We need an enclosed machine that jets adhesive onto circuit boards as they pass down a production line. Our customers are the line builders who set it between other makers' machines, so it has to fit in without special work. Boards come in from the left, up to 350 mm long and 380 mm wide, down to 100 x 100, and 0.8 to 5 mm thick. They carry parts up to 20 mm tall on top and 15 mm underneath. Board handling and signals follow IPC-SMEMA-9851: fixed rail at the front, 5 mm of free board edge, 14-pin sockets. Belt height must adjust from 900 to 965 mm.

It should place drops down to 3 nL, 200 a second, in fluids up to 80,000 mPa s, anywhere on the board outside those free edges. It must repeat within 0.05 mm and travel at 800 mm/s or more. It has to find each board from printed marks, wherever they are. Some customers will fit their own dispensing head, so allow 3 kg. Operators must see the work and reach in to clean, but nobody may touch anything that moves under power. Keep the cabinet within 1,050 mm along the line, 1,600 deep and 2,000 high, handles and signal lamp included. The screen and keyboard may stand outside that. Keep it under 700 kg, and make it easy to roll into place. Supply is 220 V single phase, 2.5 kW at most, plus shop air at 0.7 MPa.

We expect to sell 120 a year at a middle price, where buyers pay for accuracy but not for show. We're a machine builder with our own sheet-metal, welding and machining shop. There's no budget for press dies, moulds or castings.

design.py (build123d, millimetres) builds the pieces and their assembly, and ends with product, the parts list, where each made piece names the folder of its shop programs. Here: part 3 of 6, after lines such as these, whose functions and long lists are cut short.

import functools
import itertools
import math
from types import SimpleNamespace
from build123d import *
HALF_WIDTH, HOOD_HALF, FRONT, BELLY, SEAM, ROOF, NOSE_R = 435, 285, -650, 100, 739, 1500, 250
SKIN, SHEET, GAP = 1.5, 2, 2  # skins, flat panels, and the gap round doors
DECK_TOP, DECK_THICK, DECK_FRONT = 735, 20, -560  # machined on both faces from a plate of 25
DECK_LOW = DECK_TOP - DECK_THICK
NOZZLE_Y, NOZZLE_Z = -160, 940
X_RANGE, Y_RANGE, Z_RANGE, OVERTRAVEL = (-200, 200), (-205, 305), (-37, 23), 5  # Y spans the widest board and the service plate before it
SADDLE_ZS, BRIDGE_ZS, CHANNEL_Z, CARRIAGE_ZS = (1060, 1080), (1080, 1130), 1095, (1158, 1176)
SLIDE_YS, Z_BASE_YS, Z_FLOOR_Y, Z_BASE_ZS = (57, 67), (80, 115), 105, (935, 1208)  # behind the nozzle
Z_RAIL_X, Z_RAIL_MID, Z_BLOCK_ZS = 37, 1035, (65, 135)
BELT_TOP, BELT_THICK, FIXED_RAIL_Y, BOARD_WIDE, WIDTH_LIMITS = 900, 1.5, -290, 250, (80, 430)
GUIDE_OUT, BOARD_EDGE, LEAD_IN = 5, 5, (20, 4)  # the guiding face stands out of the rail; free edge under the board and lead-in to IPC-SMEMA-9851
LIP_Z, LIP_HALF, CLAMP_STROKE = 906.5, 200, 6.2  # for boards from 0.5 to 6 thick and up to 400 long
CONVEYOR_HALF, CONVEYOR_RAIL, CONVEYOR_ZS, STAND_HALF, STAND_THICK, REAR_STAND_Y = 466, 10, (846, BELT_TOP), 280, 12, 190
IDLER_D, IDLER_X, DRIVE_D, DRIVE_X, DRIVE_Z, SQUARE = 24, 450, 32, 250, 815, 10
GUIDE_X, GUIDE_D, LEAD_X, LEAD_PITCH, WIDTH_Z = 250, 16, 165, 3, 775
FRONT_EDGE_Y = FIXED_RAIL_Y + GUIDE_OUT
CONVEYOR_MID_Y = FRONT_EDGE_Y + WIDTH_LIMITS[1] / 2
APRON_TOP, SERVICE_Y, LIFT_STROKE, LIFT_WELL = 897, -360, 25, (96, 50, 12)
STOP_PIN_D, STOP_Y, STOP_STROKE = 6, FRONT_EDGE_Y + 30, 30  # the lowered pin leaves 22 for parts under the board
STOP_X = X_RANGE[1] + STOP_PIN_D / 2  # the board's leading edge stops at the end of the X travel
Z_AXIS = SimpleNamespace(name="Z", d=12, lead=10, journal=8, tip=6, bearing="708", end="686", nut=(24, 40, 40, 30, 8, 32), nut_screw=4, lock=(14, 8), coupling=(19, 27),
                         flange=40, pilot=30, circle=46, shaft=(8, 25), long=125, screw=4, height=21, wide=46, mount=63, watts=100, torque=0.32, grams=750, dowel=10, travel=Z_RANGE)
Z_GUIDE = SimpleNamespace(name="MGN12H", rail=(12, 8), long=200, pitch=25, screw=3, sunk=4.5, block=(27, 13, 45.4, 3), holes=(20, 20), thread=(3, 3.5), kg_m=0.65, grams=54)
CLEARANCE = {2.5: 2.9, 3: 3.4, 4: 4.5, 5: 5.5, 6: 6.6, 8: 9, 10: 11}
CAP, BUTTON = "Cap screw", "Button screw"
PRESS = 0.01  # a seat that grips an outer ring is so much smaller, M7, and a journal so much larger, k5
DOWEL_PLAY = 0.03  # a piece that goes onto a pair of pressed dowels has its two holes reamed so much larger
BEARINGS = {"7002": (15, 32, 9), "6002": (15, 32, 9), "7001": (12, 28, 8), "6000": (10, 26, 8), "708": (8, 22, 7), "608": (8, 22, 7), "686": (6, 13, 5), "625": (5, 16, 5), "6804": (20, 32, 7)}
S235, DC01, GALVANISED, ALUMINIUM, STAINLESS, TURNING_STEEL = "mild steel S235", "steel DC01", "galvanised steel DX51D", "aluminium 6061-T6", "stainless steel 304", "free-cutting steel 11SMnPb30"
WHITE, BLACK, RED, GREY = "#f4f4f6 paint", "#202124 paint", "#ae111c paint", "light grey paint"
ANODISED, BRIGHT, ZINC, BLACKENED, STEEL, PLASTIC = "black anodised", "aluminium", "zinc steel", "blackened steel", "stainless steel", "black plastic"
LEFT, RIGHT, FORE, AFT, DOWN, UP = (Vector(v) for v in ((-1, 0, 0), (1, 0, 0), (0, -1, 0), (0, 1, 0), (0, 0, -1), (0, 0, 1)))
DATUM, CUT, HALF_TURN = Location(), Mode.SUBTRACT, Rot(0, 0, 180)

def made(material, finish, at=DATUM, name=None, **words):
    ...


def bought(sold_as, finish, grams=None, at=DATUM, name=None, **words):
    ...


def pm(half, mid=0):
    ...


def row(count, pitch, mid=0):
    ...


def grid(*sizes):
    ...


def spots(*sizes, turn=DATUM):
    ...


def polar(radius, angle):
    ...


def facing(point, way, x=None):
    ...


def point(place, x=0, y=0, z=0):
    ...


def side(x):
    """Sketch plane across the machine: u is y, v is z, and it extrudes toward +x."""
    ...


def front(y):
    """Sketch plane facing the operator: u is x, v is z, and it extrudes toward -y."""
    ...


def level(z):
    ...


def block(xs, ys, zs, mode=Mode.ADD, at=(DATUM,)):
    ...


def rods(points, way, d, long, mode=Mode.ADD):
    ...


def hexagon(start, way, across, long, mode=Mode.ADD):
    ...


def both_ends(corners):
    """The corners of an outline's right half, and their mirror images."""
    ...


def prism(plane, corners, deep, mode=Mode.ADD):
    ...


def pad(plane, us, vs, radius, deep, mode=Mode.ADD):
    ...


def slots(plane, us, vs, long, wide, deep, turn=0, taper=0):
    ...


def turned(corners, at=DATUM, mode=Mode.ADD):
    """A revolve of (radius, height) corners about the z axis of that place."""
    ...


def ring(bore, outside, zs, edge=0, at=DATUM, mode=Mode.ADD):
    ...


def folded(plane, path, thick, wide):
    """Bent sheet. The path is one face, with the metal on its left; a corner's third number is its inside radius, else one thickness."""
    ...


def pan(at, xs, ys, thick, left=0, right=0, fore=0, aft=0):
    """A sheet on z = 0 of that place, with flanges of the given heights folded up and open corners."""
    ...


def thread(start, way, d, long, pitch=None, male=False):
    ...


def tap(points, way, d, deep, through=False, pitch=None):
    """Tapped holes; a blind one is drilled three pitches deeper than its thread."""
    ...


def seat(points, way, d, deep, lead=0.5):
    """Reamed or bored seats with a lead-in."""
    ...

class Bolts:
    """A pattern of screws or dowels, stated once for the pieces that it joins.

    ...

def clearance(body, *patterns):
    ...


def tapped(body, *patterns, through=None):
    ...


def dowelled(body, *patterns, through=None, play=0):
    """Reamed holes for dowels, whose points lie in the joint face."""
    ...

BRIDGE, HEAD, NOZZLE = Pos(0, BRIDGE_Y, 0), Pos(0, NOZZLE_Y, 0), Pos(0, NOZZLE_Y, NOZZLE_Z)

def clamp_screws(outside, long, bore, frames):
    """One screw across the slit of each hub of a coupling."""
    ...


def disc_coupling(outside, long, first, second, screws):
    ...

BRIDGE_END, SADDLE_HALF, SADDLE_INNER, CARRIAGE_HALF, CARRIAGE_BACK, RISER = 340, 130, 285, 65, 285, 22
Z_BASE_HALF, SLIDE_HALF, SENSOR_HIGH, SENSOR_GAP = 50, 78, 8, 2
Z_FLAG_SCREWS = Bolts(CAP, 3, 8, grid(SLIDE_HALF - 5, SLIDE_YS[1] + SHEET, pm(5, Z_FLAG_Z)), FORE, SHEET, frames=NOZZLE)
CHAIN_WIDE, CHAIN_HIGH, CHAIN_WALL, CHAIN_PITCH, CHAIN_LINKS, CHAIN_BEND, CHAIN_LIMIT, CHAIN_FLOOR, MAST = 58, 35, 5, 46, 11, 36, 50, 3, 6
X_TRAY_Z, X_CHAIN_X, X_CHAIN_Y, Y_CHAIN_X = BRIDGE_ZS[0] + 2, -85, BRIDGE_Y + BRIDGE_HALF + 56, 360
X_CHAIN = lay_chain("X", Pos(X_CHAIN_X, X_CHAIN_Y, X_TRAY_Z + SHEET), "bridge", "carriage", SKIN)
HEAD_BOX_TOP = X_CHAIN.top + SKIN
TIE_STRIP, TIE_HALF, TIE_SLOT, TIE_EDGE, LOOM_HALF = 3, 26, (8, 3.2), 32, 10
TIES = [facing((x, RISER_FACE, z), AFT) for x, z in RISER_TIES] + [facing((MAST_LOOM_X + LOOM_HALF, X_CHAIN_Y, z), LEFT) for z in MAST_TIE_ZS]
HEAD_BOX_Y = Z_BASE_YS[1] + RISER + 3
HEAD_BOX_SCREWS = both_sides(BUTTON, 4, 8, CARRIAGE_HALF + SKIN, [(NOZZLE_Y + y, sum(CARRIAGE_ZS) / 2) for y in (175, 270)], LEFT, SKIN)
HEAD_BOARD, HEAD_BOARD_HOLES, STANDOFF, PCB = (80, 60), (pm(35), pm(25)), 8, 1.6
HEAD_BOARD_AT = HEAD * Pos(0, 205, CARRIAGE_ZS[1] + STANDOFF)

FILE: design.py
@bought("cable tie 4.8 x 200", PLASTIC, 1.5, TIES, material="PA6", flexible=True)
def make_cable_tie():
    inner = TIE_HALF - TIE_SLOT[1] / 2  # drawn tight against its two slots
    with BuildPart() as p:
        pad(front(2.4), pm(inner + 1.2), (-TIE_STRIP - 1.2, 2 * LOOM_HALF + 0.5), 1.3, 4.8)
        pad(front(2.4), pm(inner), (-TIE_STRIP, 2 * LOOM_HALF - 0.7), 0.1, 4.8, CUT)
        block((12, 19), pm(3.8), (2 * LOOM_HALF, 2 * LOOM_HALF + 5))  # head
    return p.part


FITTING_ZS, FITTING_X, HEAD_SLOT, HEAD_SLOT_Z = (HEAD_BOX_TOP - 20, HEAD_BOX_TOP - 46), 44, (46, 18), HEAD_BOX_TOP - 22
AIR_FITTINGS = [facing((FITTING_X, NOZZLE_Y + HEAD_BOX_Y, z), FORE) for z in FITTING_ZS]
HEAD_SOCKETS = [facing((-FITTING_X, NOZZLE_Y + HEAD_BOX_Y, z), FORE) for z in FITTING_ZS]


@made(DC01, BLACK, HEAD)
def make_head_box():
    high, tip = HEAD_BOX_TOP - CARRIAGE_ZS[0] - 2, X_CHAIN_Y - NOZZLE_Y + CHAIN_WIDE / 2
    with BuildPart() as p:
        pan(Pos(0, 0, HEAD_BOX_TOP) * Rot(0, 180, 0), pm(CARRIAGE_HALF + SKIN), (HEAD_BOX_Y, CARRIAGE_BACK), SKIN, high, high, 62)
        prism(level(HEAD_BOX_TOP - SKIN), [(X_CHAIN_X + 24, CARRIAGE_BACK), (55, CARRIAGE_BACK), (X_CHAIN_X + 54, tip, 6), (X_CHAIN_X + 24, tip, 3)], SKIN)  # tongue for the chain
        slots(level(HEAD_BOX_TOP - SKIN), row(7, 14), (185, 245), 44, 6, SKIN, turn=90)
        rods(grid(pm(FITTING_X), HEAD_BOX_Y, FITTING_ZS), AFT, 12.3, SKIN, CUT)
        slots(front(HEAD_BOX_Y + SKIN), 0, HEAD_SLOT_Z, *HEAD_SLOT, SKIN)
        clearance(p, HEAD_BOX_SCREWS, X_CHAIN.head_screws)
    return p.part


@bought("oval grommet 46 x 18", "black rubber", at=facing((0, NOZZLE_Y + HEAD_BOX_Y, HEAD_SLOT_Z), FORE), material="rubber EPDM")
def make_head_grommet():
    with BuildPart() as p:
        for z, grow, thick, mode in ((0, 5, 1.5, Mode.ADD), (-SKIN, 0, SKIN, Mode.ADD), (-SKIN - 1.5, 2, 1.5, Mode.ADD), (-SKIN - 1.5, -4, SKIN + 3, CUT)):
            with BuildSketch(level(z)):
                SlotOverall(HEAD_SLOT[0] + grow, HEAD_SLOT[1] + grow)
            extrude(amount=thick, mode=mode)
    return p.part


def bulkhead(front_d, long):
    with BuildPart() as p:
        hexagon((0, 0, 0), UP, 15, 3)
        ring(0, front_d, (2, long), 1)
        rods((0, 0, 0), DOWN, 12, 14)
        thread((0, 0, 0), DOWN, 12, 14, 1, male=True)
    return p.part


@bought("bulkhead push-in fitting for 6 tube, M12x1", "#2f7fd0 plastic", 14, AIR_FITTINGS, material="brass C360")
def make_air_fitting():
    return bulkhead(12, 14)


@bought("round connector M12x1, 8 pins, with plug", "chrome", 22, HEAD_SOCKETS, material="brass C360")
def make_head_socket():
    return bulkhead(14, 24)


def bare_board(size, holes):
    with BuildPart() as p:
        pad(level(0), pm(size[0] / 2), pm(size[1] / 2), 2, PCB)
        rods(grid(*holes, 0), UP, 3.2, PCB, CUT)
    return p.part


@made("FR4", "green", HEAD_BOARD_AT)
def make_head_board():
    return bare_board(HEAD_BOARD, HEAD_BOARD_HOLES)


@bought("spacer 3.2 x 6 x 8", "white plastic", material="PA6")
def make_board_spacer():
    with BuildPart() as p:
        ring(3.2, 6, (-PCB - STANDOFF, -PCB))
    return p.part


# ---------------------------------------------------------------- Z slide, jet valve and camera

VALVE_HALF, VALVE_HOLE_Z, VALVE_HOLES, SYRINGE_Y, HOLDER = 10, 31, 13, -37, 10

# Height sensor and camera stand in line with the nozzle, on the side of the stop pin, so all three reach the service plate and the board's leading and rear edges.
# Both read the clamped board from the travelling height, Z = 0, where the nozzle is 33.5 above it.
SIGHT_XS, LENS_DISTANCE, LENS_LONG, CAMERA_HALF, LASER_SIZE, LASER_Z = pm(HOLDER / 2, Z_RAIL_X), 110, 88.5, 14.5, (20, 44, 25), 60
LENS_Z, CAMERA_X, LASER_X = LIP_Z + LENS_DISTANCE - NOZZLE_Z, 63, SIGHT_XS[0] - LASER_SIZE[0] / 2
CAMERA_ZS, LASER_YS = (LENS_Z + LENS_LONG, LENS_Z + LENS_LONG + 42), pm(LASER_SIZE[1] / 2, -10)
VALVE_SCREWS = Bolts(CAP, 3, 25, grid(VALVE_HALF, pm(VALVE_HOLES / 2), VALVE_HOLE_Z), LEFT, 2 * VALVE_HALF, 3, NOZZLE)
VALVE_HOLDER_SCREWS = Bolts(CAP, 4, 14, grid(-VALVE_HALF - HOLDER / 2, SLIDE_YS[1], (30, 62)), FORE, SLIDE_YS[1] - SLIDE_YS[0], 4.5, NOZZLE)
CAMERA_HOLDER_SCREWS = Bolts(CAP, 4, 14, grid(Z_RAIL_X, SLIDE_YS[1], (Z_BLOCK_ZS[0] + 3, 100, Z_BLOCK_ZS[1])), FORE, SLIDE_YS[1] - SLIDE_YS[0], 4.5, NOZZLE)
CAMERA_SCREWS = Bolts(CAP, 3, 16, grid(SIGHT_XS[0], pm(10), sum(CAMERA_ZS) / 2), RIGHT, CAMERA_X - CAMERA_HALF - SIGHT_XS[0], 4, NOZZLE)
LASER_SCREWS = Bolts(CAP, 3, 25, grid(SIGHT_XS[0] - LASER_SIZE[0], pm(18, sum(LASER_YS) / 2), LASER_Z + 19), RIGHT, LASER_SIZE[0], 3, NOZZLE)


@made(ALUMINIUM, ANODISED, NOZZLE)
def make_z_slide():
    with BuildPart() as p:
        pad(front(SLIDE_YS[1]), pm(SLIDE_HALF), (20, 160), 5, SLIDE_YS[1] - SLIDE_YS[0])
        clearance(p, Z_GUIDE.block_screws, Z_AXIS.housing_bolts, VALVE_HOLDER_SCREWS, CAMERA_HOLDER_SCREWS)
        for points, way in Z_FLAG_SCREWS.by_way(p, SHEET, 2 * SHEET):
            tap(points, way, 3, SLIDE_YS[1] - SLIDE_YS[0], through=True)
    return p.part


@made(ALUMINIUM, BRIGHT, NOZZLE)
def make_valve_holder():
    with BuildPart() as p:
        prism(side(-VALVE_HALF - HOLDER), [(-13, 22, 3), (SLIDE_YS[0], 22), (SLIDE_YS[0], 70), (38, 70, 5), (-13, 42, 3)], HOLDER)
        tapped(p, VALVE_SCREWS, through=HOLDER)
        tapped(p, VALVE_HOLDER_SCREWS)
    return p.part


@made(ALUMINIUM, ANODISED, NOZZLE)
def make_camera_holder():
    face, top, nose = CAMERA_X - CAMERA_HALF, CAMERA_ZS[1] - 5, LASER_YS[0] - 1
    with BuildPart() as p:
        prism(side(SIGHT_XS[0]), [(nose, LASER_Z, 3), (SLIDE_YS[0], LASER_Z), (SLIDE_YS[0], 150), (17, top, 5), (-17, top, 3), (-17, 108, 8), (nose, 90, 3)], face - SIGHT_XS[0])
        block((SIGHT_XS[1], face), (nose, SLIDE_YS[0]), (LASER_Z, CAMERA_ZS[0]), CUT)  # room for the ring light
        clearance(p, CAMERA_SCREWS)
        tapped(p, LASER_SCREWS, through=HOLDER)
        tapped(p, CAMERA_HOLDER_SCREWS)
    return p.part


JET_VALVE = "pneumatic jet valve 24 V, 2 nL, 280 Hz, 100000 mPa s, with nozzle heater"

@bought(JET_VALVE, STEEL, 190, NOZZLE, material=STAINLESS)
def make_jet_valve():
    with BuildPart() as p:
        hexagon((0, 0, 0), UP, 10, 7.5)  # nozzle nut
        rods((0, 0, 7), UP, 7, 3)
        block(pm(VALVE_HALF), pm(VALVE_HALF), (9, 88))
        prism(level(88), [(-12.5, 10), (-12.5, -14), (-16, SYRINGE_Y - 16, 13), (16, SYRINGE_Y - 16, 13), (12.5, -14), (12.5, 10)], 6)  # syringe holder
        rods((0, SYRINGE_Y, 88), UP, 25.8, 6, CUT)
        rods((0, 0, 94), UP, 14, 11.5)  # stroke knob
        rods([Vector(*polar(7.5, a), 96) for a in range(0, 360, 30)], UP, 2.5, 10, CUT)
        rods((0, -9, 13.5), FORE, 6, 25)
        block(pm(4.2), pm(4.2, SYRINGE_Y), (9.5, 18))  # feed elbow
        hexagon((0, -13, 13.5), FORE, 10, 14)
        rods((0, SYRINGE_Y, 18), UP, 7.8, 9.5)
        thread((0, SYRINGE_Y, 22), UP, 7.8, 5.5, 2.5, male=True)  # Luer lock, ISO 80369-7
        for start, way, d, long in (((0, SYRINGE_Y, 27.5), DOWN, 3, 16), ((0, SYRINGE_Y, 13.5), AFT, 2.4, -SYRINGE_Y), ((0, 0, 6), UP, 4, 10), ((0, 0, 0), UP, 1, 6)):
            rods(start, way, d, long, CUT)
        clearance(p, VALVE_SCREWS)
    return p.part


@bought(JET_VALVE, PLASTIC, 80, NOZZLE, material="PBT-GF30")
def make_jet_solenoid():
    with BuildPart() as p:
        prism(side(-9), [(10, 22), (14, 19), (51, 19), (51, 92), (45, 92), (45, 100), (27, 100), (27, 92), (20, 92), (20, 69), (10, 69)], 18)
        rods((0, 15, 69), UP, 8, 15)  # silencer
        rods((9, 18, 29), RIGHT, 8, 16)  # air elbow
        rods((21, 18, 29), UP, 10, 17)
    return p.part


SYRINGE = "syringe barrel 30 cc with air adapter"


@bought(SYRINGE, "#e9e6df plastic", 45, NOZZLE * Pos(0, SYRINGE_Y, 0), material="PP")
def make_syringe():
    with BuildPart() as p:
        turned([(3.9, 22), (5.5, 22), (5.5, 30), (12.7, 35), (12.7, 142), (17, 142), (17, 145), (11.3, 145), (11.3, 36), (1.5, 30), (1.5, 27.5), (3.9, 27.5)])
        thread((0, 0, 22), UP, 7.8, 5.5, 2.5)
    return p.part


@bought(SYRINGE, "#14935a plastic", 12, NOZZLE * Pos(0, SYRINGE_Y, 0), material="acetal (POM)")
def make_syringe_cap():
    with BuildPart() as p:
        turned([(1.5, 136), (11.25, 136), (11.25, 145), (19, 145), (19, 149), (6, 153), (5, 164), (1.5, 164)])
    return p.part


CAMERA_AT = NOZZLE * Pos(CAMERA_X, 0, 0)


@bought("GigE camera 1.3 megapixel, power over Ethernet 3 W, C-mount", "#c8cacd paint", 70, CAMERA_AT)
def make_camera():
    with BuildPart() as p:
        pad(level(CAMERA_ZS[0]), pm(CAMERA_HALF), pm(CAMERA_HALF), 2, CAMERA_ZS[1] - CAMERA_ZS[0])
        block(pm(7), pm(6), (CAMERA_ZS[1], CAMERA_ZS[1] + 14))  # plug
        tap((0, 0, CAMERA_ZS[0]), UP, 25.4, 5, True, 0.794)  # C-mount
        tapped(p, CAMERA_SCREWS)
    return p.part


@bought(f"telecentric lens 0.5x, {LENS_DISTANCE} working distance, C-mount", "black paint", 90, CAMERA_AT * Pos(0, 0, LENS_Z))
def make_lens():
    with BuildPart() as p:
        turned([(0, 2), (11, 2), (11, 0), (13.5, 0), (13.5, 5), (14, 5), (14, 36), (10, 44), (10, 72), (14, 76), (14, LENS_LONG), (12.7, LENS_LONG), (12.7, LENS_LONG + 4), (0, LENS_LONG + 4)])
        thread((0, 0, LENS_LONG), UP, 25.4, 4, 0.794, male=True)
        thread((0, 0, 0), UP, 27, 5, 0.5, male=True)
    return p.part


@bought("LED ring light 40, red and blue, 24 V 3 W", "black paint", 35, CAMERA_AT * Pos(0, 0, LENS_Z))
def make_ring_light():
    with BuildPart() as p:
        turned([(18, -14), (20, -14), (20, 4), (19, 5), (13.5, 5), (13.5, -4)])
        thread((0, 0, 0), UP, 27, 5, 0.5)
    return p.part


@bought("laser height sensor 24 V, 100 +-35", "dark grey plastic", 85, NOZZLE * Pos(LASER_X, 0, LASER_Z))
def make_height_sensor():  # its beam leaves at the origin, and reads with the nozzle from 5 to 75 above the surface
    (thick, _, high), (a, b) = LASER_SIZE, LASER_YS
    with BuildPart() as p:
        prism(side(-thick / 2), [(a, 6), (a + 6, 0), (b, 0), (b, high, 2), (a, high, 2)], thick)
        rods(grid(0, (0, a + 12), 0), UP, 8, 1, CUT)  # windows
        clearance(p, LASER_SCREWS)
    return p.part


# ---------------------------------------------------------------- Conveyor

MOVING_RAIL_Y, WIDTH_RANGE = FRONT_EDGE_Y + BOARD_WIDE + GUIDE_OUT, tuple(w - BOARD_WIDE for w in WIDTH_LIMITS)
RAILS = [Pos(0, FIXED_RAIL_Y, 0), Pos(0, MOVING_RAIL_Y, 0) * HALF_TURN]  # y points from each rail's inner face to the board
FRONT_STAND_Y, SLIDER_Y, STAND_TOP = FIXED_RAIL_Y - CONVEYOR_RAIL, MOVING_RAIL_Y + CONVEYOR_RAIL, APRON_TOP - SKIN
REAR_FACE, SLIDER_BACK, MOUNT_LONG, SLIDER_XS = REAR_STAND_Y + STAND_THICK, SLIDER_Y + STAND_THICK, 50, (138, STAND_HALF)
EDGE_LIMIT = GUIDE_OUT + BOARD_EDGE  # nothing that lies within 20 of the board's underside stands further out of its rail
IDLER_Z, SNUB_OFFSET, BELT_YS, IDLER_SPACER = BELT_TOP - BELT_THICK - IDLER_D / 2, (DRIVE_D + IDLER_D) / 2 + BELT_THICK, (5.2, 9.2), 2
SNUB_Z = IDLER_Z - IDLER_D - BELT_THICK
IDLER_AT = [(-IDLER_X, IDLER_Z), (IDLER_X, IDLER_Z), (DRIVE_X - SNUB_OFFSET, SNUB_Z), (DRIVE_X + SNUB_OFFSET, SNUB_Z)]
RAIL_FACES = ((FIXED_RAIL_Y, AFT), (MOVING_RAIL_Y, FORE))
IDLERS = [facing((x, y, z), way) for y, way in RAIL_FACES for x, z in IDLER_AT]
DRIVE_PULLEYS = [facing((DRIVE_X, y, DRIVE_Z), way) for y, way in RAIL_FACES]
SNUB_SCREWS = Bolts(BUTTON, 5, 16, grid(0, 0, IDLER_SPACER + 5), DOWN, IDLER_SPACER + 5, frames=IDLERS[2:4] + IDLERS[6:])
TENSION_SCREWS = Bolts(BUTTON, 5, 25, grid(0, 0, IDLER_SPACER + 5), DOWN, IDLER_SPACER + 5 + CONVEYOR_RAIL, frames=IDLERS[:2] + IDLERS[4:6])
TENSION_SLOT = (CLEARANCE[5] + 6, CLEARANCE[5])  # the end idlers slide in these to tension the belt
RAIL_SLOT, RAIL_SLOT_XS, RAIL_SLOT_Z = (30, 20), row(3, 45, -350) + pm(67) + row(3, 45, 350), 869
STAND_WINDOW, PULLEY_FACE = ((-110, 112), (DECK_TOP + 22, DECK_TOP + 81)), (BELT_YS[0] - 0.1, BELT_YS[1] + 0.1)
BED_THICK, BED_ZS, BOARD_THICK = 9.5, (BELT_TOP - 17.5, BELT_TOP - BELT_THICK), 1.6
BED_LONG = IDLER_X - 20 - LIP_HALF - GAP
BEDS = [rail * Pos(x, 0, 0) for rail in RAILS for x in pm(LIP_HALF + GAP + BED_LONG / 2)]
BED_SCREWS = Bolts(CAP, 3, 14, grid(row(3, 90), BED_THICK, sum(BED_ZS) / 2), FORE, BED_THICK, 3.5, BEDS)
GUIDE_STRIP_SCREWS = Bolts(BUTTON, 3, 14, grid(row(3, 80, -350) + row(3, 80, 350), -CONVEYOR_RAIL / 2, LIP_Z), DOWN, LIP_Z - BELT_TOP, frames=RAILS)

# Board clamps: between the beds, three air cylinders in each rail lift a bar each, and with it belt and board, against the lip; the shortest board covers the last cylinder
CLAMP_PITCH, CLAMP_YS, CLAMP_WEB, CLAMP_FOOT_Z, CLAMP_GROOVE_ZS, CLAMP_REBATE_Z = 134, (0.1, 9.9), 4.9, 858, (866, 888), 893
CLAMP_HALF, SHOULDER_D, SHOULDER_LONG, LIP_RAMP = (CLAMP_PITCH - GAP) / 2, 6, 5, (16, 5)
CLAMP_GUIDE_X, CLAMP_GUIDE_ZS, CLAMP_LEG_HALF, CLAMP_LEG_Z = -25, (852, 882.5), 9, 838  # two shoulder screws, one above the other, keep a bar level when a board covers only its end
CLAMP_SLOT, CLAMP_SLOT_ZS, CLAMP_SHUT = (SHOULDER_D + CLAMP_STROKE, SHOULDER_D + 0.1), tuple(z - CLAMP_STROKE / 2 for z in CLAMP_GUIDE_ZS), round(LIP_Z - BOARD_THICK - BELT_TOP, 1)
CLAMP_BARS, CLAMP_BODY, CLAMP_TEE = [rail * Pos(x, 0, 0) for rail in RAILS for x in row(3, CLAMP_PITCH)], (22, 13.5, 25), (10, 13, 5)
CLAMP_CYLINDERS = [bar * Pos(0, CLAMP_BODY[1] / 2, CLAMP_FOOT_Z - 1 - CLAMP_BODY[2]) for bar in CLAMP_BARS]
CLAMP_SCREWS = Bolts(CAP, 3, 20, grid(pm(7.5), CLAMP_BODY[1] / 2, 19), FORE, CLAMP_BODY[1], frames=CLAMP_CYLINDERS)
LIP_SCREWS = Bolts(BUTTON, 3, 16, grid(row(5, 90), -CONVEYOR_RAIL / 2, LIP_Z + SHEET), DOWN, LIP_Z + SHEET - BELT_TOP, frames=RAILS)
RAIL_BOLTS = Bolts(CAP, 6, 14, grid((-265, -150, 150, 265), -CONVEYOR_RAIL - STAND_THICK, 872), AFT, STAND_THICK, 7, RAILS)
STAND_YS = (FRONT_STAND_Y - STAND_THICK / 2, REAR_STAND_Y + STAND_THICK / 2)
STAND_BOLTS = Bolts(CAP, 6, 30, grid(row(3, 210), STAND_YS, DECK_LOW), UP, DECK_THICK)
STAND_DOWEL_X = 130
STAND_DOWELS = Bolts(None, 6, 20, grid(pm(STAND_DOWEL_X), STAND_YS, DECK_TOP), UP, 0)
STAND_SLOT, STAND_SLOT_DEEP, STAND_SLOT_LEAD = (10, STAND_DOWELS.d + DOWEL_PLAY), 12, 0.5  # a stand's right dowel places it, and its left one, in a slot, only squares it
GUIDE_BUSHES = [facing((x, SLIDER_BACK, WIDTH_Z), AFT) for x in pm(GUIDE_X)]
LEAD_NUTS = [facing((x, SLIDER_BACK, WIDTH_Z), AFT) for x in pm(LEAD_X)]
BUSH_SCREWS = Bolts(CAP, 4, 14, grid(pm(13.4), pm(13.4), 6), DOWN, 6, frames=GUIDE_BUSHES)
LEAD_NUT_SCREWS = Bolts(CAP, 4, 14, grid(0, pm(15.5), 5), DOWN, 5, frames=LEAD_NUTS)
KEEPERS = [facing((x, SLIDER_Y, DRIVE_Z), FORE) for x in pm(BEARINGS["6804"][1] / 2 + 4.5, DRIVE_X)]  # two screws, whose flanges keep the sliding pulley's bearing in its seat
KEEPER_D, KEEPER_LONG, KEEPER_FLANGE = 5, 8, 11.8
STEPPERS = [facing((x, REAR_FACE + MOUNT_LONG, z), AFT) for x, z in ((DRIVE_X, DRIVE_Z), (-LEAD_X, WIDTH_Z))]
NEMA_23, NEMA_HALF, NEMA_PILOT = pm(47.14 / 2), 28.5, 38.1
WIDTH_SENSOR, WIDTH_SENSOR_OUT = facing((205, REAR_STAND_Y, 760), FORE), REAR_STAND_Y - SLIDER_BACK - WIDTH_RANGE[1] - 1  # it sees the right slider at full width
STEPPER_BOLTS = Bolts(CAP, 4, 65, grid(NEMA_23, NEMA_23, 5), DOWN, 5 + MOUNT_LONG, frames=STEPPERS)
STEPPER_DOWELS = Bolts(None, 4, 10, grid(0, pm(22.5), -MOUNT_LONG), DOWN, 0, frames=STEPPERS)
STOP_ARM_ZS, STOP_BODY = (798, 814), 62
STOP_ARM_SCREWS = Bolts(CAP, 4, 20, grid(pm(6, STOP_X), FRONT_STAND_Y - STAND_THICK, sum(STOP_ARM_ZS) / 2), AFT, STAND_THICK)
STOP_SCREWS = Bolts(CAP, 3, 20, grid(STOP_X, pm(10, STOP_Y), STOP_ARM_ZS[0]), UP, STOP_ARM_ZS[1] - STOP_ARM_ZS[0])
BOARD_SENSORS = spots((-400, STOP_X - 28, 400), FIXED_RAIL_Y, CONVEYOR_ZS[0] - SHEET)
BOARD_SENSOR_Y = 27
BOARD_SENSOR_SCREWS = Bolts(CAP, 3, 8, grid(pm(6), -CONVEYOR_RAIL / 2, 0), UP, SHEET, frames=BOARD_SENSORS)
LIFT_AT, LIFT_BODY, LIFT_TABLE, LIFT_PLATE, LIFT_PORT_ZS = Pos(0, CONVEYOR_MID_Y, DECK_TOP - LIFT_WELL[2]), 60, 74, 6, (22, 44)
LIFT_BOLTS = Bolts(CAP, 5, 16, grid(pm(14), pm(12), LIFT_WELL[2] - DECK_THICK), UP, DECK_THICK - LIFT_WELL[2], frames=LIFT_AT)
LIFT_PLATE_SCREWS = Bolts(BUTTON, 5, 14, grid(pm(35), pm(9), LIFT_TABLE + LIFT_PLATE), DOWN, LIFT_PLATE, frames=LIFT_AT)
APRON_FRONT, SERVICE_THICK, SERVICE_HALF, SERVICE_YS = -525, 5, 150, (SERVICE_Y - 55, SERVICE_Y + 38)
APRON_FOOT_SCREWS = Bolts(BUTTON, 5, 10, grid(row(3, 240), APRON_FRONT - 18, DECK_TOP + SKIN), DOWN, SKIN)
APRON_SCREWS = Bolts(BUTTON, 4, 10, grid(row(3, 240), FRONT_STAND_Y - STAND_THICK / 2, APRON_TOP), DOWN, SKIN)
CUP_D, CUP_FLANGE, CUP_BORE, CUP_PORT_Z, LID_HIGH, LID_WALL, BOOT_D = 48, 56, (38, 33), -14, 10, 3, 12
SERVICE_TOP, CUP_X, PAD_XS, TOUCH_X, SCALE_X = APRON_TOP + SERVICE_THICK, -95, (-40, -14), 25, 90
SERVICE_SCREWS = Bolts(BUTTON, 4, 10, grid(pm(SERVICE_HALF - 8), (SERVICE_YS[0] + 8, SERVICE_YS[1] - 8), SERVICE_TOP), DOWN, SERVICE_THICK + SKIN, 2.4)
SCALE_AT = Pos(SCALE_X, SERVICE_Y, DECK_TOP)
SCALE_BOLTS = Bolts(CAP, 5, 30, grid(pm(22), -110, -DECK_THICK), UP, DECK_THICK, frames=SCALE_AT)


@made(ALUMINIUM, BRIGHT, RAILS)
def make_conveyor_rail():
    with BuildPart() as p:
        block(pm(CONVEYOR_HALF), (-CONVEYOR_RAIL, 0), CONVEYOR_ZS)
        slots(front(0), RAIL_SLOT_XS, RAIL_SLOT_Z, *RAIL_SLOT, CONVEYOR_RAIL)
        slots(front(0), pm(IDLER_X), IDLER_Z, *TENSION_SLOT, CONVEYOR_RAIL)
        tap(grid(row(3, CLAMP_PITCH, CLAMP_GUIDE_X), 0, CLAMP_GUIDE_ZS), FORE, 5, CONVEYOR_RAIL, through=True)
        tapped(p, SNUB_SCREWS, BED_SCREWS, CLAMP_SCREWS, RAIL_BOLTS, through=CONVEYOR_RAIL)
        tapped(p, LIP_SCREWS, GUIDE_STRIP_SCREWS, BOARD_SENSOR_SCREWS)
    return p.part


@made(ALUMINIUM, BRIGHT, RAILS)
def make_guide_strip():  # guides the board's edge, and is flared at both ends
    end = [(CONVEYOR_HALF, -CONVEYOR_RAIL), (CONVEYOR_HALF, GUIDE_OUT - LEAD_IN[1]), (CONVEYOR_HALF - LEAD_IN[0], GUIDE_OUT, 20)]
    with BuildPart() as p:
        prism(level(BELT_TOP), both_ends(end), LIP_Z - BELT_TOP)
        clearance(p, GUIDE_STRIP_SCREWS, LIP_SCREWS)
    return p.part


@made("acetal (POM)", "white plastic", BEDS)
def make_belt_bed():
    with BuildPart() as p:
        pad(front(BED_THICK), pm(BED_LONG / 2), BED_ZS, 3, BED_THICK)
        clearance(p, BED_SCREWS)
    return p.part


CLAMP_LEG = [(CLAMP_GUIDE_X + s * CLAMP_LEG_HALF, z, r) for s, z, r in ((-1, CLAMP_FOOT_Z, 5), (-1, CLAMP_LEG_Z, 3), (1, CLAMP_LEG_Z, 3), (1, CLAMP_FOOT_Z, 5))]
CLAMP_OUTLINE = [(15, CLAMP_FOOT_Z), *both_ends([(CLAMP_HALF, CLAMP_GROOVE_ZS[0] + 3), (CLAMP_HALF, BED_ZS[1], 3)]), *CLAMP_LEG]


@made("acetal (POM)", "white plastic", CLAMP_BARS)
def make_clamp_bar():
    thick = CLAMP_YS[1] - CLAMP_YS[0]
    with BuildPart() as p:
        prism(front(CLAMP_YS[1]), CLAMP_OUTLINE, thick)
        block(pm(CLAMP_HALF), (CLAMP_WEB, EDGE_LIMIT), CLAMP_GROOVE_ZS, CUT)  # open to the board: takes the belt's return run and the upper shoulder screw's head
        block(pm(CLAMP_HALF), (CLAMP_WEB, EDGE_LIMIT), (CLAMP_LEG_Z, CLAMP_FOOT_Z), CUT)  # the leg runs under the lower screw's head
        block(pm(CLAMP_HALF), (0, BELT_YS[0]), (CLAMP_REBATE_Z, BELT_TOP), CUT)  # clears the guide strip
        slots(front(CLAMP_YS[1]), CLAMP_GUIDE_X, CLAMP_SLOT_ZS, *CLAMP_SLOT, thick, turn=90)
        tap((0, CLAMP_BODY[1] / 2, CLAMP_FOOT_Z), UP, 3, CLAMP_GROOVE_ZS[0] - CLAMP_FOOT_Z, through=True)
    return p.part


@bought(f"shoulder screw {SHOULDER_D} x {SHOULDER_LONG}, M5", BLACKENED, at=[bar * facing((CLAMP_GUIDE_X, 0, z), AFT) for bar in CLAMP_BARS for z in CLAMP_GUIDE_ZS], material="alloy steel 42CrMo4")
def make_shoulder_screw():
    r, top = SHOULDER_D / 2 - 0.01, SHOULDER_LONG + 4.5
    with BuildPart() as p:
        turned([(0, -9.5), (2, -9.5), (2.5, -9), (2.5, 0), (r, 0), (r, SHOULDER_LONG), (5, SHOULDER_LONG), (5, top - 0.5), (4.5, top), (0, top)])
        hexagon((0, 0, top), DOWN, 3, 2.5, CUT)
        thread((0, 0, 0), DOWN, 5, 9.5, male=True)
    return p.part


CLAMP_CYLINDER = "miniature air cylinder 10 x 8, spring return, side mounting, with tee fitting"


@bought(CLAMP_CYLINDER, BRIGHT, 24, CLAMP_CYLINDERS)
def make_clamp_cylinder():
    (wide, thick, high), (x, y, z) = CLAMP_BODY, CLAMP_TEE
    with BuildPart() as p:
        pad(level(0), pm(wide / 2), pm(thick / 2), 1, high)
        rods((0, 0, 4), UP, 10.1, 12, CUT)
        rods((0, 0, 4), UP, 6.06, high, CUT)
        rods((0, thick / 2, z), AFT, 6, y - thick / 2)  # tee
        rods((-x, y, z), RIGHT, 7, 2 * x)
        clearance(p, CLAMP_SCREWS)
    return p.part


@bought(CLAMP_CYLINDER, STEEL, 7, CLAMP_CYLINDERS)
def make_clamp_rod():
    end = CLAMP_BODY[2] + 1
    with BuildPart() as p:
        turned([(0, 4), (5, 4), (5, 8), (3, 8), (3, end), (1.5, end), (1.5, end + 6), (0, end + 6)])
        thread((0, 0, end), UP, 3, 6, male=True)
    return p.part


@made(STAINLESS, STEEL, RAILS)
def make_clamp_lip():  # its ends are turned up to lead a bowed board under it
    (long, high), edge = LIP_RAMP, GUIDE_OUT + 3
    with BuildPart() as p:
        folded(front(edge), [(-LIP_HALF - long, LIP_Z + high), (-LIP_HALF, LIP_Z), (LIP_HALF, LIP_Z), (LIP_HALF + long, LIP_Z + high)], SHEET, edge + CONVEYOR_RAIL)
        clearance(p, LIP_SCREWS)
    return p.part


def bearing_pocket(points, way, code):
    _, outside, wide = BEARINGS[code]
    seat(points, way, outside - PRESS, wide)
    rods(points, way, outside - 3, STAND_THICK, CUT)


def stand(face, way, top):
    """What both stands share, drawn from the face that looks at the board."""
    block(pm(STAND_HALF), sorted((face, face + way.Y * STAND_THICK)), (DECK_TOP, top))
    seat(grid(pm(GUIDE_X), face, WIDTH_Z), way, GUIDE_D, 7)
    bearing_pocket(grid(pm(LEAD_X), face, WIDTH_Z), way, "608")
    middle = face + way.Y * STAND_THICK / 2
    seat((STAND_DOWEL_X, middle, DECK_TOP), UP, STAND_DOWELS.d, STAND_DOWELS.long / 2 + 3)
    slots(level(DECK_TOP), -STAND_DOWEL_X, middle, *STAND_SLOT, STAND_SLOT_DEEP)
    slots(level(DECK_TOP), -STAND_DOWEL_X, middle, *(size + 2 * STAND_SLOT_LEAD for size in STAND_SLOT), STAND_SLOT_LEAD, taper=45)


@made(ALUMINIUM, ANODISED)
def make_front_stand():
    with BuildPart() as p:
        stand(FRONT_STAND_Y, FORE, STAND_TOP)
        bearing_pocket((DRIVE_X, FRONT_STAND_Y, DRIVE_Z), FORE, "6804")
        pad(front(FRONT_STAND_Y), *STAND_WINDOW, 10, STAND_THICK, CUT)  # way for tubes and leads
        clearance(p, RAIL_BOLTS, STOP_ARM_SCREWS)
        tapped(p, STAND_BOLTS, APRON_SCREWS)
    return p.part


@made(ALUMINIUM, ANODISED)
def make_rear_stand():
    with BuildPart() as p:
        stand(REAR_STAND_Y, AFT, DRIVE_Z + 32)
        bearing_pocket((DRIVE_X, REAR_STAND_Y, DRIVE_Z), AFT, "608")
        rods(WIDTH_SENSOR.position, AFT, 8.3, STAND_THICK, CUT)
        tapped(p, STAND_BOLTS)
        tapped(p, STEPPER_BOLTS, through=STAND_THICK)
        dowelled(p, STEPPER_DOWELS)
    return p.part


def slider(s):
    with BuildPart() as p:
        pad(front(SLIDER_BACK), sorted(s * x for x in SLIDER_XS), (WIDTH_Z - 26, BELT_TOP - 10), 6, STAND_THICK)
        seat((s * GUIDE_X, SLIDER_BACK, WIDTH_Z), FORE, 28, STAND_THICK)
        seat((s * LEAD_X, SLIDER_BACK, WIDTH_Z), FORE, 22, STAND_THICK)
        if s > 0:
            bearing_pocket((DRIVE_X, SLIDER_Y, DRIVE_Z), AFT, "6804")
            tap([at.position for at in KEEPERS], AFT, KEEPER_D, STAND_THICK, through=True)
        clearance(p, RAIL_BOLTS)
        tapped(p, BUSH_SCREWS, LEAD_NUT_SCREWS, through=STAND_THICK)
    return p.part


@made(ALUMINIUM, ANODISED)
def make_left_slider():
    return slider(-1)


@made(ALUMINIUM, ANODISED)
def make_right_slider():
    return slider(1)


@bought(f"flanged button screw M{KEEPER_D} x {KEEPER_LONG}, ISO 7380-2", STEEL, at=KEEPERS, material=STAINLESS)
def make_keeper_screw():
    r, flange, high = KEEPER_D / 2, KEEPER_FLANGE / 2, 0.55 * KEEPER_D
    with BuildPart() as p:
        turned([(0, -KEEPER_LONG), (r - 0.5, -KEEPER_LONG), (r, 0.5 - KEEPER_LONG), (r, 0), (flange, 0), (flange, 1), (4.5, 1), (3.5, 2.1), (2, high), (0, high)])
        hexagon((0, 0, high), DOWN, 3, 2, CUT)
        thread((0, 0, 0), DOWN, KEEPER_D, KEEPER_LONG, male=True)
    return p.part


def belt_groove(d, flange):
    """The corners of a pulley's face between its two flanges."""
    return [(d / 2 + flange, PULLEY_FACE[0]), (d / 2, PULLEY_FACE[0]), (d / 2, PULLEY_FACE[1]), (d / 2 + flange, PULLEY_FACE[1])]


@made(ALUMINIUM, BRIGHT, IDLERS)
def make_idler():
    flange = IDLER_D / 2 + 1
    with BuildPart() as p:
        turned([(7, 1), (flange, 1), *belt_groove(IDLER_D, 1), (flange, EDGE_LIMIT), (7, EDGE_LIMIT)])
        seat((0, 0, EDGE_LIMIT), DOWN, BEARINGS["625"][1] - PRESS, EDGE_LIMIT - IDLER_SPACER)
    return p.part


@bought(f"bearing shim 5 x 10 x {IDLER_SPACER}", STEEL, at=IDLERS, material=STAINLESS)
def make_idler_shim():
    with BuildPart() as p:
        ring(5.1, 10, (0, IDLER_SPACER))
    return p.part


HUB_CLIP_Z, HUB_GROOVE, HUB_SCREW_Z, SQUARE_HOLE = -CONVEYOR_RAIL - BEARINGS["6804"][2], (19, 1.3), -5, SQUARE + 0.08  # groove to DIN 471


@made(ALUMINIUM, BRIGHT, DRIVE_PULLEYS)
def make_drive_pulley():
    flange, hub, end, face = DRIVE_D / 2 + BELT_THICK, (BEARINGS["6804"][0] + PRESS) / 2, HUB_CLIP_Z - 4, EDGE_LIMIT + 1
    with BuildPart() as p:
        turned([(0, end), (hub - 0.5, end), (hub, end + 0.5), (hub, -CONVEYOR_RAIL), (11.5, -CONVEYOR_RAIL), (11.5, 3), (flange, 3), *belt_groove(DRIVE_D, BELT_THICK), (flange, face), (0, face)])
        ring(HUB_GROOVE[0], DRIVE_D, (HUB_CLIP_Z - HUB_GROOVE[1], HUB_CLIP_Z), mode=CUT)
        block(pm(SQUARE_HOLE / 2), pm(SQUARE_HOLE / 2), (end, face), CUT)
        tap((11.5, 0, HUB_SCREW_Z), LEFT, 4, 7, through=True)
    return p.part


@bought("circlip DIN 471 20 x 1.2", BLACKENED, at=[at * Pos(0, 0, HUB_CLIP_Z - 1.22) for at in DRIVE_PULLEYS], material="spring steel")
def make_hub_clip():
    with BuildPart() as p:
        ring(19, 24, (0, 1.2))
        block((0, 13), pm(1.5), (0, 1.2), CUT)
    return p.part


# The belt shaft is in two lengths; with their sleeve slid forward, both endless belts come out through the gap between them
SHAFT_AT, SHAFT_END, STUB_YS, SHAFT_GAP, SLEEVE_D, SLEEVE_LONG = facing((DRIVE_X, 0, DRIVE_Z), AFT), REAR_FACE + 27, (FRONT_STAND_Y - 11, FIXED_RAIL_Y + 40), 5, 22, 28
SLEEVE_AT = SHAFT_AT * Pos(0, 0, STUB_YS[1] + SHAFT_GAP / 2)
SLEEVE_SCREWS = [facing((SLEEVE_D / 2, 0, z), RIGHT) for z in pm(8)]


@made("steel C45", BLACKENED, SHAFT_AT)
def make_square_shaft():
    r = (BEARINGS["608"][0] + PRESS / 2) / 2  # k5 on a journal so small
    with BuildPart() as p:
        block(pm(SQUARE / 2), pm(SQUARE / 2), (STUB_YS[1] + SHAFT_GAP, REAR_STAND_Y - 1))
        turned([(0, REAR_STAND_Y - 1), (5, REAR_STAND_Y - 1), (5, REAR_STAND_Y), (r, REAR_STAND_Y), (r, SHAFT_END - 0.5), (r - 0.5, SHAFT_END), (0, SHAFT_END)])
    return p.part


@made("steel C45", BLACKENED, SHAFT_AT)
def make_shaft_stub():
    with BuildPart() as p:
        block(pm(SQUARE / 2), pm(SQUARE / 2), STUB_YS)
    return p.part


@made(ALUMINIUM, BRIGHT, SLEEVE_AT)
def make_shaft_sleeve():
    with BuildPart() as p:
        ring(0, SLEEVE_D, pm(SLEEVE_LONG / 2), 0.5)
        block(pm(SQUARE_HOLE / 2), pm(SQUARE_HOLE / 2), pm(SLEEVE_LONG / 2), CUT)
        tap([at.position for at in SLEEVE_SCREWS], LEFT, 4, 6.5, through=True)
    return p.part


def belt_face(grow):
    """One face of the edge belt: round the end idlers, over the snub idlers and down round the drive pulley."""
    end, snub, drive = IDLER_D / 2 + grow, IDLER_D / 2 + BELT_THICK - grow, DRIVE_D / 2 + grow
    (a, _), (b, _) = IDLER_AT[2:]
    with BuildSketch(front(0)) as s:
        with BuildLine():
            Line((-IDLER_X, IDLER_Z + end), (IDLER_X, IDLER_Z + end))
            ThreePointArc((IDLER_X, IDLER_Z + end), (IDLER_X + end, IDLER_Z), (IDLER_X, IDLER_Z - end))
            Line((IDLER_X, IDLER_Z - end), (b, SNUB_Z + snub))
            CenterArc((b, SNUB_Z), snub, 90, 90)
            Line((b - snub, SNUB_Z), (DRIVE_X + drive, DRIVE_Z))
            CenterArc((DRIVE_X, DRIVE_Z), drive, 180, 180)
            Line((DRIVE_X - drive, DRIVE_Z), (a + snub, SNUB_Z))
            CenterArc((a, SNUB_Z), snub, 0, 90)
            Line((a, SNUB_Z + snub), (-IDLER_X, IDLER_Z - end))
            CenterArc((-IDLER_X, IDLER_Z), end, 90, 180)
        make_face()
    return s.sketch


@bought("endless antistatic flat belt 4 x 1.5", "#2c6b45 rubber", at=spots(0, (FIXED_RAIL_Y + BELT_YS[1], MOVING_RAIL_Y - BELT_YS[0]), 0), material="rubber NBR")
def make_edge_belt():
    with BuildPart() as p:
        extrude(belt_face(BELT_THICK), BELT_YS[1] - BELT_YS[0], dir=FORE)
        extrude(belt_face(0), BELT_YS[1] - BELT_YS[0], dir=FORE, mode=CUT)
    return p.part


@bought("hardened and ground shaft 16 h6", "chrome", at=[facing((x, 0, WIDTH_Z), AFT) for x in pm(GUIDE_X)], material="hardened shaft steel")
def make_guide_shaft():
    with BuildPart() as p:
        ring(0, GUIDE_D, (FRONT_STAND_Y - 6.8, REAR_STAND_Y + 6.8), 1)
    return p.part


BUSH_LONG, BUSH_FLANGE, COLLAR = 37, 6, 12


@bought("flanged ball bushing LMK16UU", STEEL, 120, GUIDE_BUSHES, material="bearing steel 100Cr6")
def make_guide_bush():
    with BuildPart() as p:
        pad(level(0), pm(18.5), pm(18.5), 4, BUSH_FLANGE)
        ring(0, 27.96, (BUSH_FLANGE - BUSH_LONG, 1), 0.5)
        rods((0, 0, BUSH_FLANGE), DOWN, GUIDE_D + 0.04, BUSH_LONG, CUT)
        clearance(p, BUSH_SCREWS)
    return p.part


COLLAR_YS = (SLIDER_BACK + BUSH_FLANGE - BUSH_LONG + WIDTH_RANGE[0] - COLLAR, SLIDER_BACK + BUSH_FLANGE + WIDTH_RANGE[1])
COLLARS = [facing((-GUIDE_X, y, WIDTH_Z), AFT, UP) for y in COLLAR_YS]


@bought("shaft collar DIN 705 A 16", BLACKENED, at=COLLARS, material=TURNING_STEEL)
def make_width_collar():
    with BuildPart() as p:
        ring(GUIDE_D + 0.04, 28, (0, COLLAR), 0.5)
        tap((14, 0, COLLAR / 2), LEFT, 6, 7, through=True)
    return p.part


LEAD_SCREW = f"lead screw Tr12 x {LEAD_PITCH} with flanged bronze nut"
LEAD_SCREWS = [facing((x, 0, WIDTH_Z), AFT) for x in pm(LEAD_X)]


@bought(LEAD_SCREW, STEEL, at=LEAD_SCREWS, material="steel C45")
def make_width_screw():
    start = FRONT_STAND_Y - 9
    with BuildPart() as p:
        ring(0, 8, (start, SHAFT_END), 0.5)
        ring(0, 12, (FRONT_STAND_Y, REAR_STAND_Y))
    return p.part


@bought(LEAD_SCREW, "brass", at=LEAD_NUTS, material="phosphor bronze")
def make_width_nut():
    with BuildPart() as p:
        pad(level(0), pm(11), pm(21), 6, 5)
        ring(0, 21.94, (-25, 1), 0.5)
        rods((0, 0, 5), DOWN, 12.1, 30, CUT)
        clearance(p, LEAD_NUT_SCREWS)
    return p.part


TIMING_D, TIMING_Y = 22.2, REAR_FACE + 1
TIMING_PULLEYS = [facing((x, TIMING_Y, WIDTH_Z), AFT, UP) for x in pm(LEAD_X)]


@bought("timing pulley HTD 3M, 24 teeth, bore 8", BRIGHT, at=TIMING_PULLEYS, material=ALUMINIUM)
def make_timing_pulley():
    r = TIMING_D / 2
    with BuildPart() as p:
        turned([(4, 0), (r + 2, 0), (r + 2, 1), (r, 1), (r, 8), (r + 2, 8), (r + 2, 9), (9, 9), (9, 15), (4, 15)])
        tap((9, 0, 12), LEFT, 3, 5.5, through=True)
    return p.part


@bought("timing belt HTD 732-3M-6", "black rubber", at=Pos(0, TIMING_Y + 7.5, WIDTH_Z), material="rubber CR")
def make_timing_belt():
    with BuildPart() as p:
        with BuildSketch(front(0)):
            SlotCenterToCenter(2 * LEAD_X, TIMING_D + 3)
            SlotCenterToCenter(2 * LEAD_X, TIMING_D, mode=CUT)
        extrude(amount=6)
    return p.part


STEPPER = "stepper motor NEMA 23, 1.2 N m, 24 V 2.8 A"


@bought(STEPPER, "black paint", 560, STEPPERS)
def make_stepper_stator():
    half, cut = NEMA_HALF, 10
    with BuildPart() as p:
        pad(level(0), pm(half), pm(half), 3, 5)
        block(pm(half), pm(half - cut), (5, 56))
        block(pm(half - cut), pm(half), (5, 56))
        rods((0, 0, 0), DOWN, NEMA_PILOT - 0.04, 1.6)
        block(pm(8), (-half - 6, -half), (42, 54))  # plug
        rods((0, 0, -2), UP, 8.1, 54, CUT)
        rods((0, 0, 11.9), UP, 30.5, 32.2, CUT)
        clearance(p, STEPPER_BOLTS)
    return p.part


@bought(STEPPER, STEEL, 180, STEPPERS)
def make_stepper_rotor():
    with BuildPart() as p:
        ring(0, 8, (-21, 51), 0.5)
        ring(0, 30, (12, 44))
    return p.part


STEPPER_COUPLINGS = [at * Pos(0, 0, -33) * HALF_TURN for at in STEPPERS]
STEPPER_CLAMP_SCREWS = clamp_screws(19, 24, 8, STEPPER_COUPLINGS)


@bought("clamping disc coupling 19 x 24, 8 bores", BRIGHT, at=STEPPER_COUPLINGS, material=ALUMINIUM)
def make_stepper_coupling():
    return disc_coupling(19, 24, 8, 8, STEPPER_CLAMP_SCREWS)


MOUNT_BORE, MOUNT_CHANNEL, MOUNT_WINDOW = 32, (pm(14), (-MOUNT_LONG, 10 - MOUNT_LONG)), (pm(11), (-35, -7), 5)


@made(ALUMINIUM, ANODISED, STEPPERS)
def make_stepper_mount():  # dowelled to the rear stand, and bored for the motor's pilot, NEMA 23
    with BuildPart() as p:
        block(pm(NEMA_HALF), pm(NEMA_HALF), (-MOUNT_LONG, 0))
        rods((0, 0, 0), DOWN, MOUNT_BORE, MOUNT_LONG, CUT)
        seat((0, 0, 0), DOWN, NEMA_PILOT, 3)
        block(pm(NEMA_HALF), *MOUNT_CHANNEL, CUT)  # way for the timing belt
        pad(front(-8), *MOUNT_WINDOW, NEMA_HALF, CUT)  # the coupling is clamped through here
        clearance(p, STEPPER_BOLTS)
        dowelled(p, STEPPER_DOWELS, play=DOWEL_PLAY)
    return p.part


@made(ALUMINIUM, ANODISED)
def make_stop_arm():
    with BuildPart() as p:
        block(pm(12, STOP_X), (FRONT_STAND_Y, STOP_Y + 16), STOP_ARM_ZS)
        clearance(p, STOP_SCREWS)
        tapped(p, STOP_ARM_SCREWS)
    return p.part


STOP_CYLINDER, STOP_AT = f"compact air cylinder 10 x {STOP_STROKE}, spring return", Pos(STOP_X, STOP_Y, STOP_ARM_ZS[1])


@bought(STOP_CYLINDER, BRIGHT, 70, STOP_AT)
def make_stop_cylinder():
    with BuildPart() as p:
        pad(level(0), pm(9), pm(14), 2, STOP_BODY)
        rods((0, 0, 14), UP, 10.1, STOP_STROKE + 5, CUT)
        rods((0, 0, 14), UP, 6.06, STOP_BODY, CUT)
        rods((0, 14, 10), AFT, 8, 9)  # port
        tapped(p, STOP_SCREWS)
    return p.part


@bought(STOP_CYLINDER, STEEL, 14, STOP_AT)
def make_stop_pin():
    with BuildPart() as p:
        rods((0, 0, 14 + STOP_STROKE), UP, 10, 5)
        ring(0, STOP_PIN_D, (15 + STOP_STROKE, BELT_TOP + 8 - STOP_ARM_ZS[1]), 0.5)
    return p.part


LIFT_CYLINDER = f"guided air cylinder 20 x {LIFT_STROKE}, double-acting"


@bought(LIFT_CYLINDER, BRIGHT, 420, LIFT_AT)
def make_lift_cylinder():
    with BuildPart() as p:
        pad(level(0), pm(41.5), pm(18), 2, LIFT_BODY)
        rods((0, 0, 16), UP, 20.1, LIFT_STROKE + 8, CUT)
        rods((0, 0, 16), UP, 10.06, LIFT_BODY, CUT)
        rods(grid(pm(27), 0, 2), UP, 12.06, LIFT_BODY, CUT)
        rods(grid(28, -18, LIFT_PORT_ZS), FORE, 10, 14)  # ports
        tapped(p, LIFT_BOLTS)
    return p.part


@bought(LIFT_CYLINDER, STEEL, 260, LIFT_AT)
def make_lift_ram():
    with BuildPart() as p:
        pad(level(LIFT_TABLE - 10), pm(40.5), pm(15), 2, 10)
        rods((0, 0, 16), UP, 20, 8)
        rods((0, 0, 17), UP, 10, LIFT_TABLE - 20)
        rods(grid(pm(27), 0, 4), UP, 12, LIFT_TABLE - 8)
        tapped(p, LIFT_PLATE_SCREWS, through=10)
    return p.part

@made(S235, ZINC, LIFT_AT)
def make_lift_plate():
    with BuildPart() as p:
        pad(level(LIFT_TABLE), pm(SLIDER_XS[0] - 8), pm(WIDTH_LIMITS[1] / 2 - 20), 8, LIFT_PLATE)
        clearance(p, LIFT_PLATE_SCREWS)
    return p.part


# The support pins are set by hand for each kind of board: their place on the plate, and their tips, which screw in and out and are locked by a nut, to its thickness
MAGNET_SEAT, PIN_FOOT_Z, PIN_HIGH, PIN_THREAD = (12.1, 3), point(LIFT_AT, z=LIFT_TABLE + LIFT_PLATE).Z, 50, (6, 22)
SUPPORT_PINS = spots(row(3, 45, 70), FRONT_EDGE_Y + BOARD_WIDE / 2, PIN_FOOT_Z)
PIN_TIP = LIP_Z - BOARD_THICK - LIFT_STROKE - PIN_FOOT_Z


@made(ALUMINIUM, BRIGHT, SUPPORT_PINS)
def make_support_pin():
    with BuildPart() as p:
        turned([(0, 0), (11, 0), (11, 12), (6, 18), (6, PIN_HIGH), (0, PIN_HIGH)])
        rods((0, 0, 0), UP, *MAGNET_SEAT, CUT)
        tap((0, 0, PIN_HIGH), DOWN, *PIN_THREAD)
    return p.part


@bought("MAGNET 12x3", "chrome", at=SUPPORT_PINS)
def make_pin_magnet():
    with BuildPart() as p:
        ring(0, 12, (0, 3), 0.15)
    return p.part


@made(DC01, ZINC, BOARD_SENSORS)
def make_sensor_tab():
    with BuildPart() as p:
        pad(level(0), pm(11), (0.5 - CONVEYOR_RAIL, BOARD_SENSOR_Y + 10), 2, SHEET)
        rods((0, BOARD_SENSOR_Y, 0), UP, 8.3, SHEET, CUT)
        clearance(p, BOARD_SENSOR_SCREWS)
    return p.part


@bought("optical board sensor M8x1, 24 V NPN", "chrome", 15, [at * Pos(0, BOARD_SENSOR_Y, SHEET) for at in BOARD_SENSORS])
def make_board_sensor():
    with BuildPart() as p:
        rods((0, 0, -9), UP, 8, 42)
        hexagon((0, 0, 0), UP, 12, 3)
        thread((0, 0, 0), DOWN, 8, 9, 1, male=True)
    return p.part


@bought("inductive sensor M8x1, 24 V NPN, 2 range on all metals", "chrome", 15, WIDTH_SENSOR)
def make_width_sensor():
    with BuildPart() as p:
        rods((0, 0, WIDTH_SENSOR_OUT), DOWN, 8, 45)
        hexagon((0, 0, 0), UP, 12, 3)
        thread((0, 0, 0), DOWN, 8, 22, 1, male=True)
    return p.part


@made(STAINLESS, STEEL)
def make_apron():
    with BuildPart() as p:
        folded(side(-STAND_HALF), [(FRONT_STAND_Y - 0.5, APRON_TOP), (APRON_FRONT, APRON_TOP), (APRON_FRONT, DECK_TOP + SKIN), (APRON_FRONT - 30, DECK_TOP + SKIN)], SKIN, 2 * STAND_HALF)
        pad(level(APRON_TOP - SKIN), pm(SERVICE_HALF - 20), pm(28, SERVICE_Y), 6, SKIN, CUT)
        clearance(p, APRON_FOOT_SCREWS, APRON_SCREWS)
        rods([b.position for b in SERVICE_SCREWS.at], DOWN, CLEARANCE[4], SERVICE_SCREWS.grip, CUT)
    return p.part


@made(ALUMINIUM, ANODISED)
def make_service_plate():
    with BuildPart() as p:
        pad(level(APRON_TOP), pm(SERVICE_HALF), SERVICE_YS, 3, SERVICE_THICK)
        rods((SCALE_X, SERVICE_Y, APRON_TOP), UP, 40.4, SERVICE_THICK, CUT)
        rods((CUP_X, SERVICE_Y, APRON_TOP), UP, CUP_D + 0.4, SERVICE_THICK, CUT)
        rods((CUP_X, SERVICE_Y, SERVICE_TOP), DOWN, CUP_FLANGE + 1, 2, CUT)
        rods(grid(PAD_XS, SERVICE_Y, SERVICE_TOP), DOWN, 20.2, 2, CUT)
        tap((TOUCH_X, SERVICE_Y, APRON_TOP), UP, 8, SERVICE_THICK, through=True)
        clearance(p, SERVICE_SCREWS)
    return p.part


# Purge station: the nozzle lands on the boot and the adhesive falls into a liner; the air leaves over the liner's rim and through the side of the cup
CUP_AT, BOOT_TOP = Pos(CUP_X, SERVICE_Y, SERVICE_TOP), LID_HIGH + 2.5
CUP_FITTING = CUP_AT * facing((CUP_D / 2, 0, CUP_PORT_Z), RIGHT)


@made("acetal (POM)", "white plastic", CUP_AT)
def make_purge_cup():
    with BuildPart() as p:
        turned([(0, -36), (CUP_D / 2, -36), (CUP_D / 2, -2), (CUP_FLANGE / 2, -2), (CUP_FLANGE / 2, 1), (0, 1)])
        rods((0, 0, 0), UP, CUP_D + 0.3, 1, CUT)  # centres the lid
        rods((0, 0, 0), DOWN, *CUP_BORE, CUT)
        tap((CUP_D / 2, 0, CUP_PORT_Z), LEFT, 5, 5.5, through=True)
    return p.part


@bought("push-in fitting M5 for 6 tube", "chrome", 6, CUP_FITTING, material="brass C360")
def make_cup_fitting():
    with BuildPart() as p:
        hexagon((0, 0, 0), UP, 10, 5)
        ring(0, 10, (4, 16), 0.5)
        rods((0, 0, 0), DOWN, 5, 4)
        rods((0, 0, -4), UP, 2.5, 20, CUT)
        rods((0, 0, 16), DOWN, 6, 12, CUT)
        thread((0, 0, 0), DOWN, 5, 4, male=True)
    return p.part


@bought("disposable cup 30 ml", "#e9e6df plastic", 2, CUP_AT * Pos(0, 0, -CUP_BORE[1]), material="PP")
def make_purge_liner():  # stands 6 out of the cup, to be gripped
    high = CUP_BORE[1] + 6
    with BuildPart() as p:
        turned([(0, 0), (15, 0), (17, high - 1), (18, high - 1), (18, high), (16.4, high), (14.4, 0.6), (0, 0.6)])
    return p.part


@made("acetal (POM)", "white plastic", CUP_AT)
def make_purge_lid():
    with BuildPart() as p:
        ring(BOOT_D, CUP_D, (0, LID_HIGH), 0.5)
        rods((0, 0, 0), UP, CUP_BORE[0] + 2, LID_HIGH - LID_WALL, CUT)
    return p.part


@bought(f"purge boot for a {BOOT_D} hole, 3 bore", "#d8742a rubber", at=CUP_AT, material="silicone")
def make_purge_boot():
    r, under = BOOT_D / 2, LID_HIGH - LID_WALL
    with BuildPart() as p:
        turned([(1.5, BOOT_TOP), (9, BOOT_TOP), (9, LID_HIGH), (r, LID_HIGH), (r, under), (r + 0.7, under), (r - 0.5, under - 2), (4, under - 2), (4, LID_HIGH), (1.5, LID_HIGH + 1)])
    return p.part


@bought("ceramic calibration disc 20 x 2", "white plastic", 2.4, spots(PAD_XS, SERVICE_Y, SERVICE_TOP - 2), material="ceramic")
def make_calibration_pad():
    with BuildPart() as p:
        ring(0, 20, (0, 2))
    return p.part


@bought("nozzle touch sensor M8, 24 V", "chrome", 15, Pos(TOUCH_X, SERVICE_Y, APRON_TOP))
def make_touch_sensor():
    with BuildPart() as p:
        rods((0, 0, -30), UP, 8, 30 + SERVICE_THICK)
        rods((0, 0, 0), UP, 5, NOZZLE_Z + Z_RANGE[0] + 2 - APRON_TOP)  # plunger, 2 above the nozzle's lowest place
        hexagon((0, 0, 0), DOWN, 12, 3)
        thread((0, 0, 0), UP, 8, SERVICE_THICK, male=True)
    return p.part


@bought("weigh module 0.1 mg, 12 V, with raised pan", STEEL, 1400, SCALE_AT)
def make_scale():
    high = SERVICE_TOP - 1 - DECK_TOP
    with BuildPart() as p:
        pad(level(0), pm(32), (-150, -12), 4, 66)
        block(pm(10), (-20, 8), (52, 62))
        turned([(0, 60), (3, 60), (3, high - 4), (19, high - 2), (19, high), (0, high)])
        tapped(p, SCALE_BOLTS)
    return p.part


BOARD_LONG = 250


@bought("customer's circuit board", "#1c7a4a plastic", 190, Pos(X_RANGE[1] - BOARD_LONG / 2, FRONT_EDGE_Y + BOARD_WIDE / 2, BELT_TOP), prop=True, material="FR4")
def make_work_board():
    with BuildPart() as p:
        pad(level(0), pm(BOARD_LONG / 2), pm(BOARD_WIDE / 2 - 0.4), 3, BOARD_THICK)
        block(pm(12), pm(12), (BOARD_THICK, BOARD_THICK + 1.2), at=spots(row(3, 70), row(3, 70), 0))
    return p.part


# ---------------------------------------------------------------- Panel controls

PANEL_FACE, PANEL_GRIP = FRONT - SHEET, SHEET + SKIN
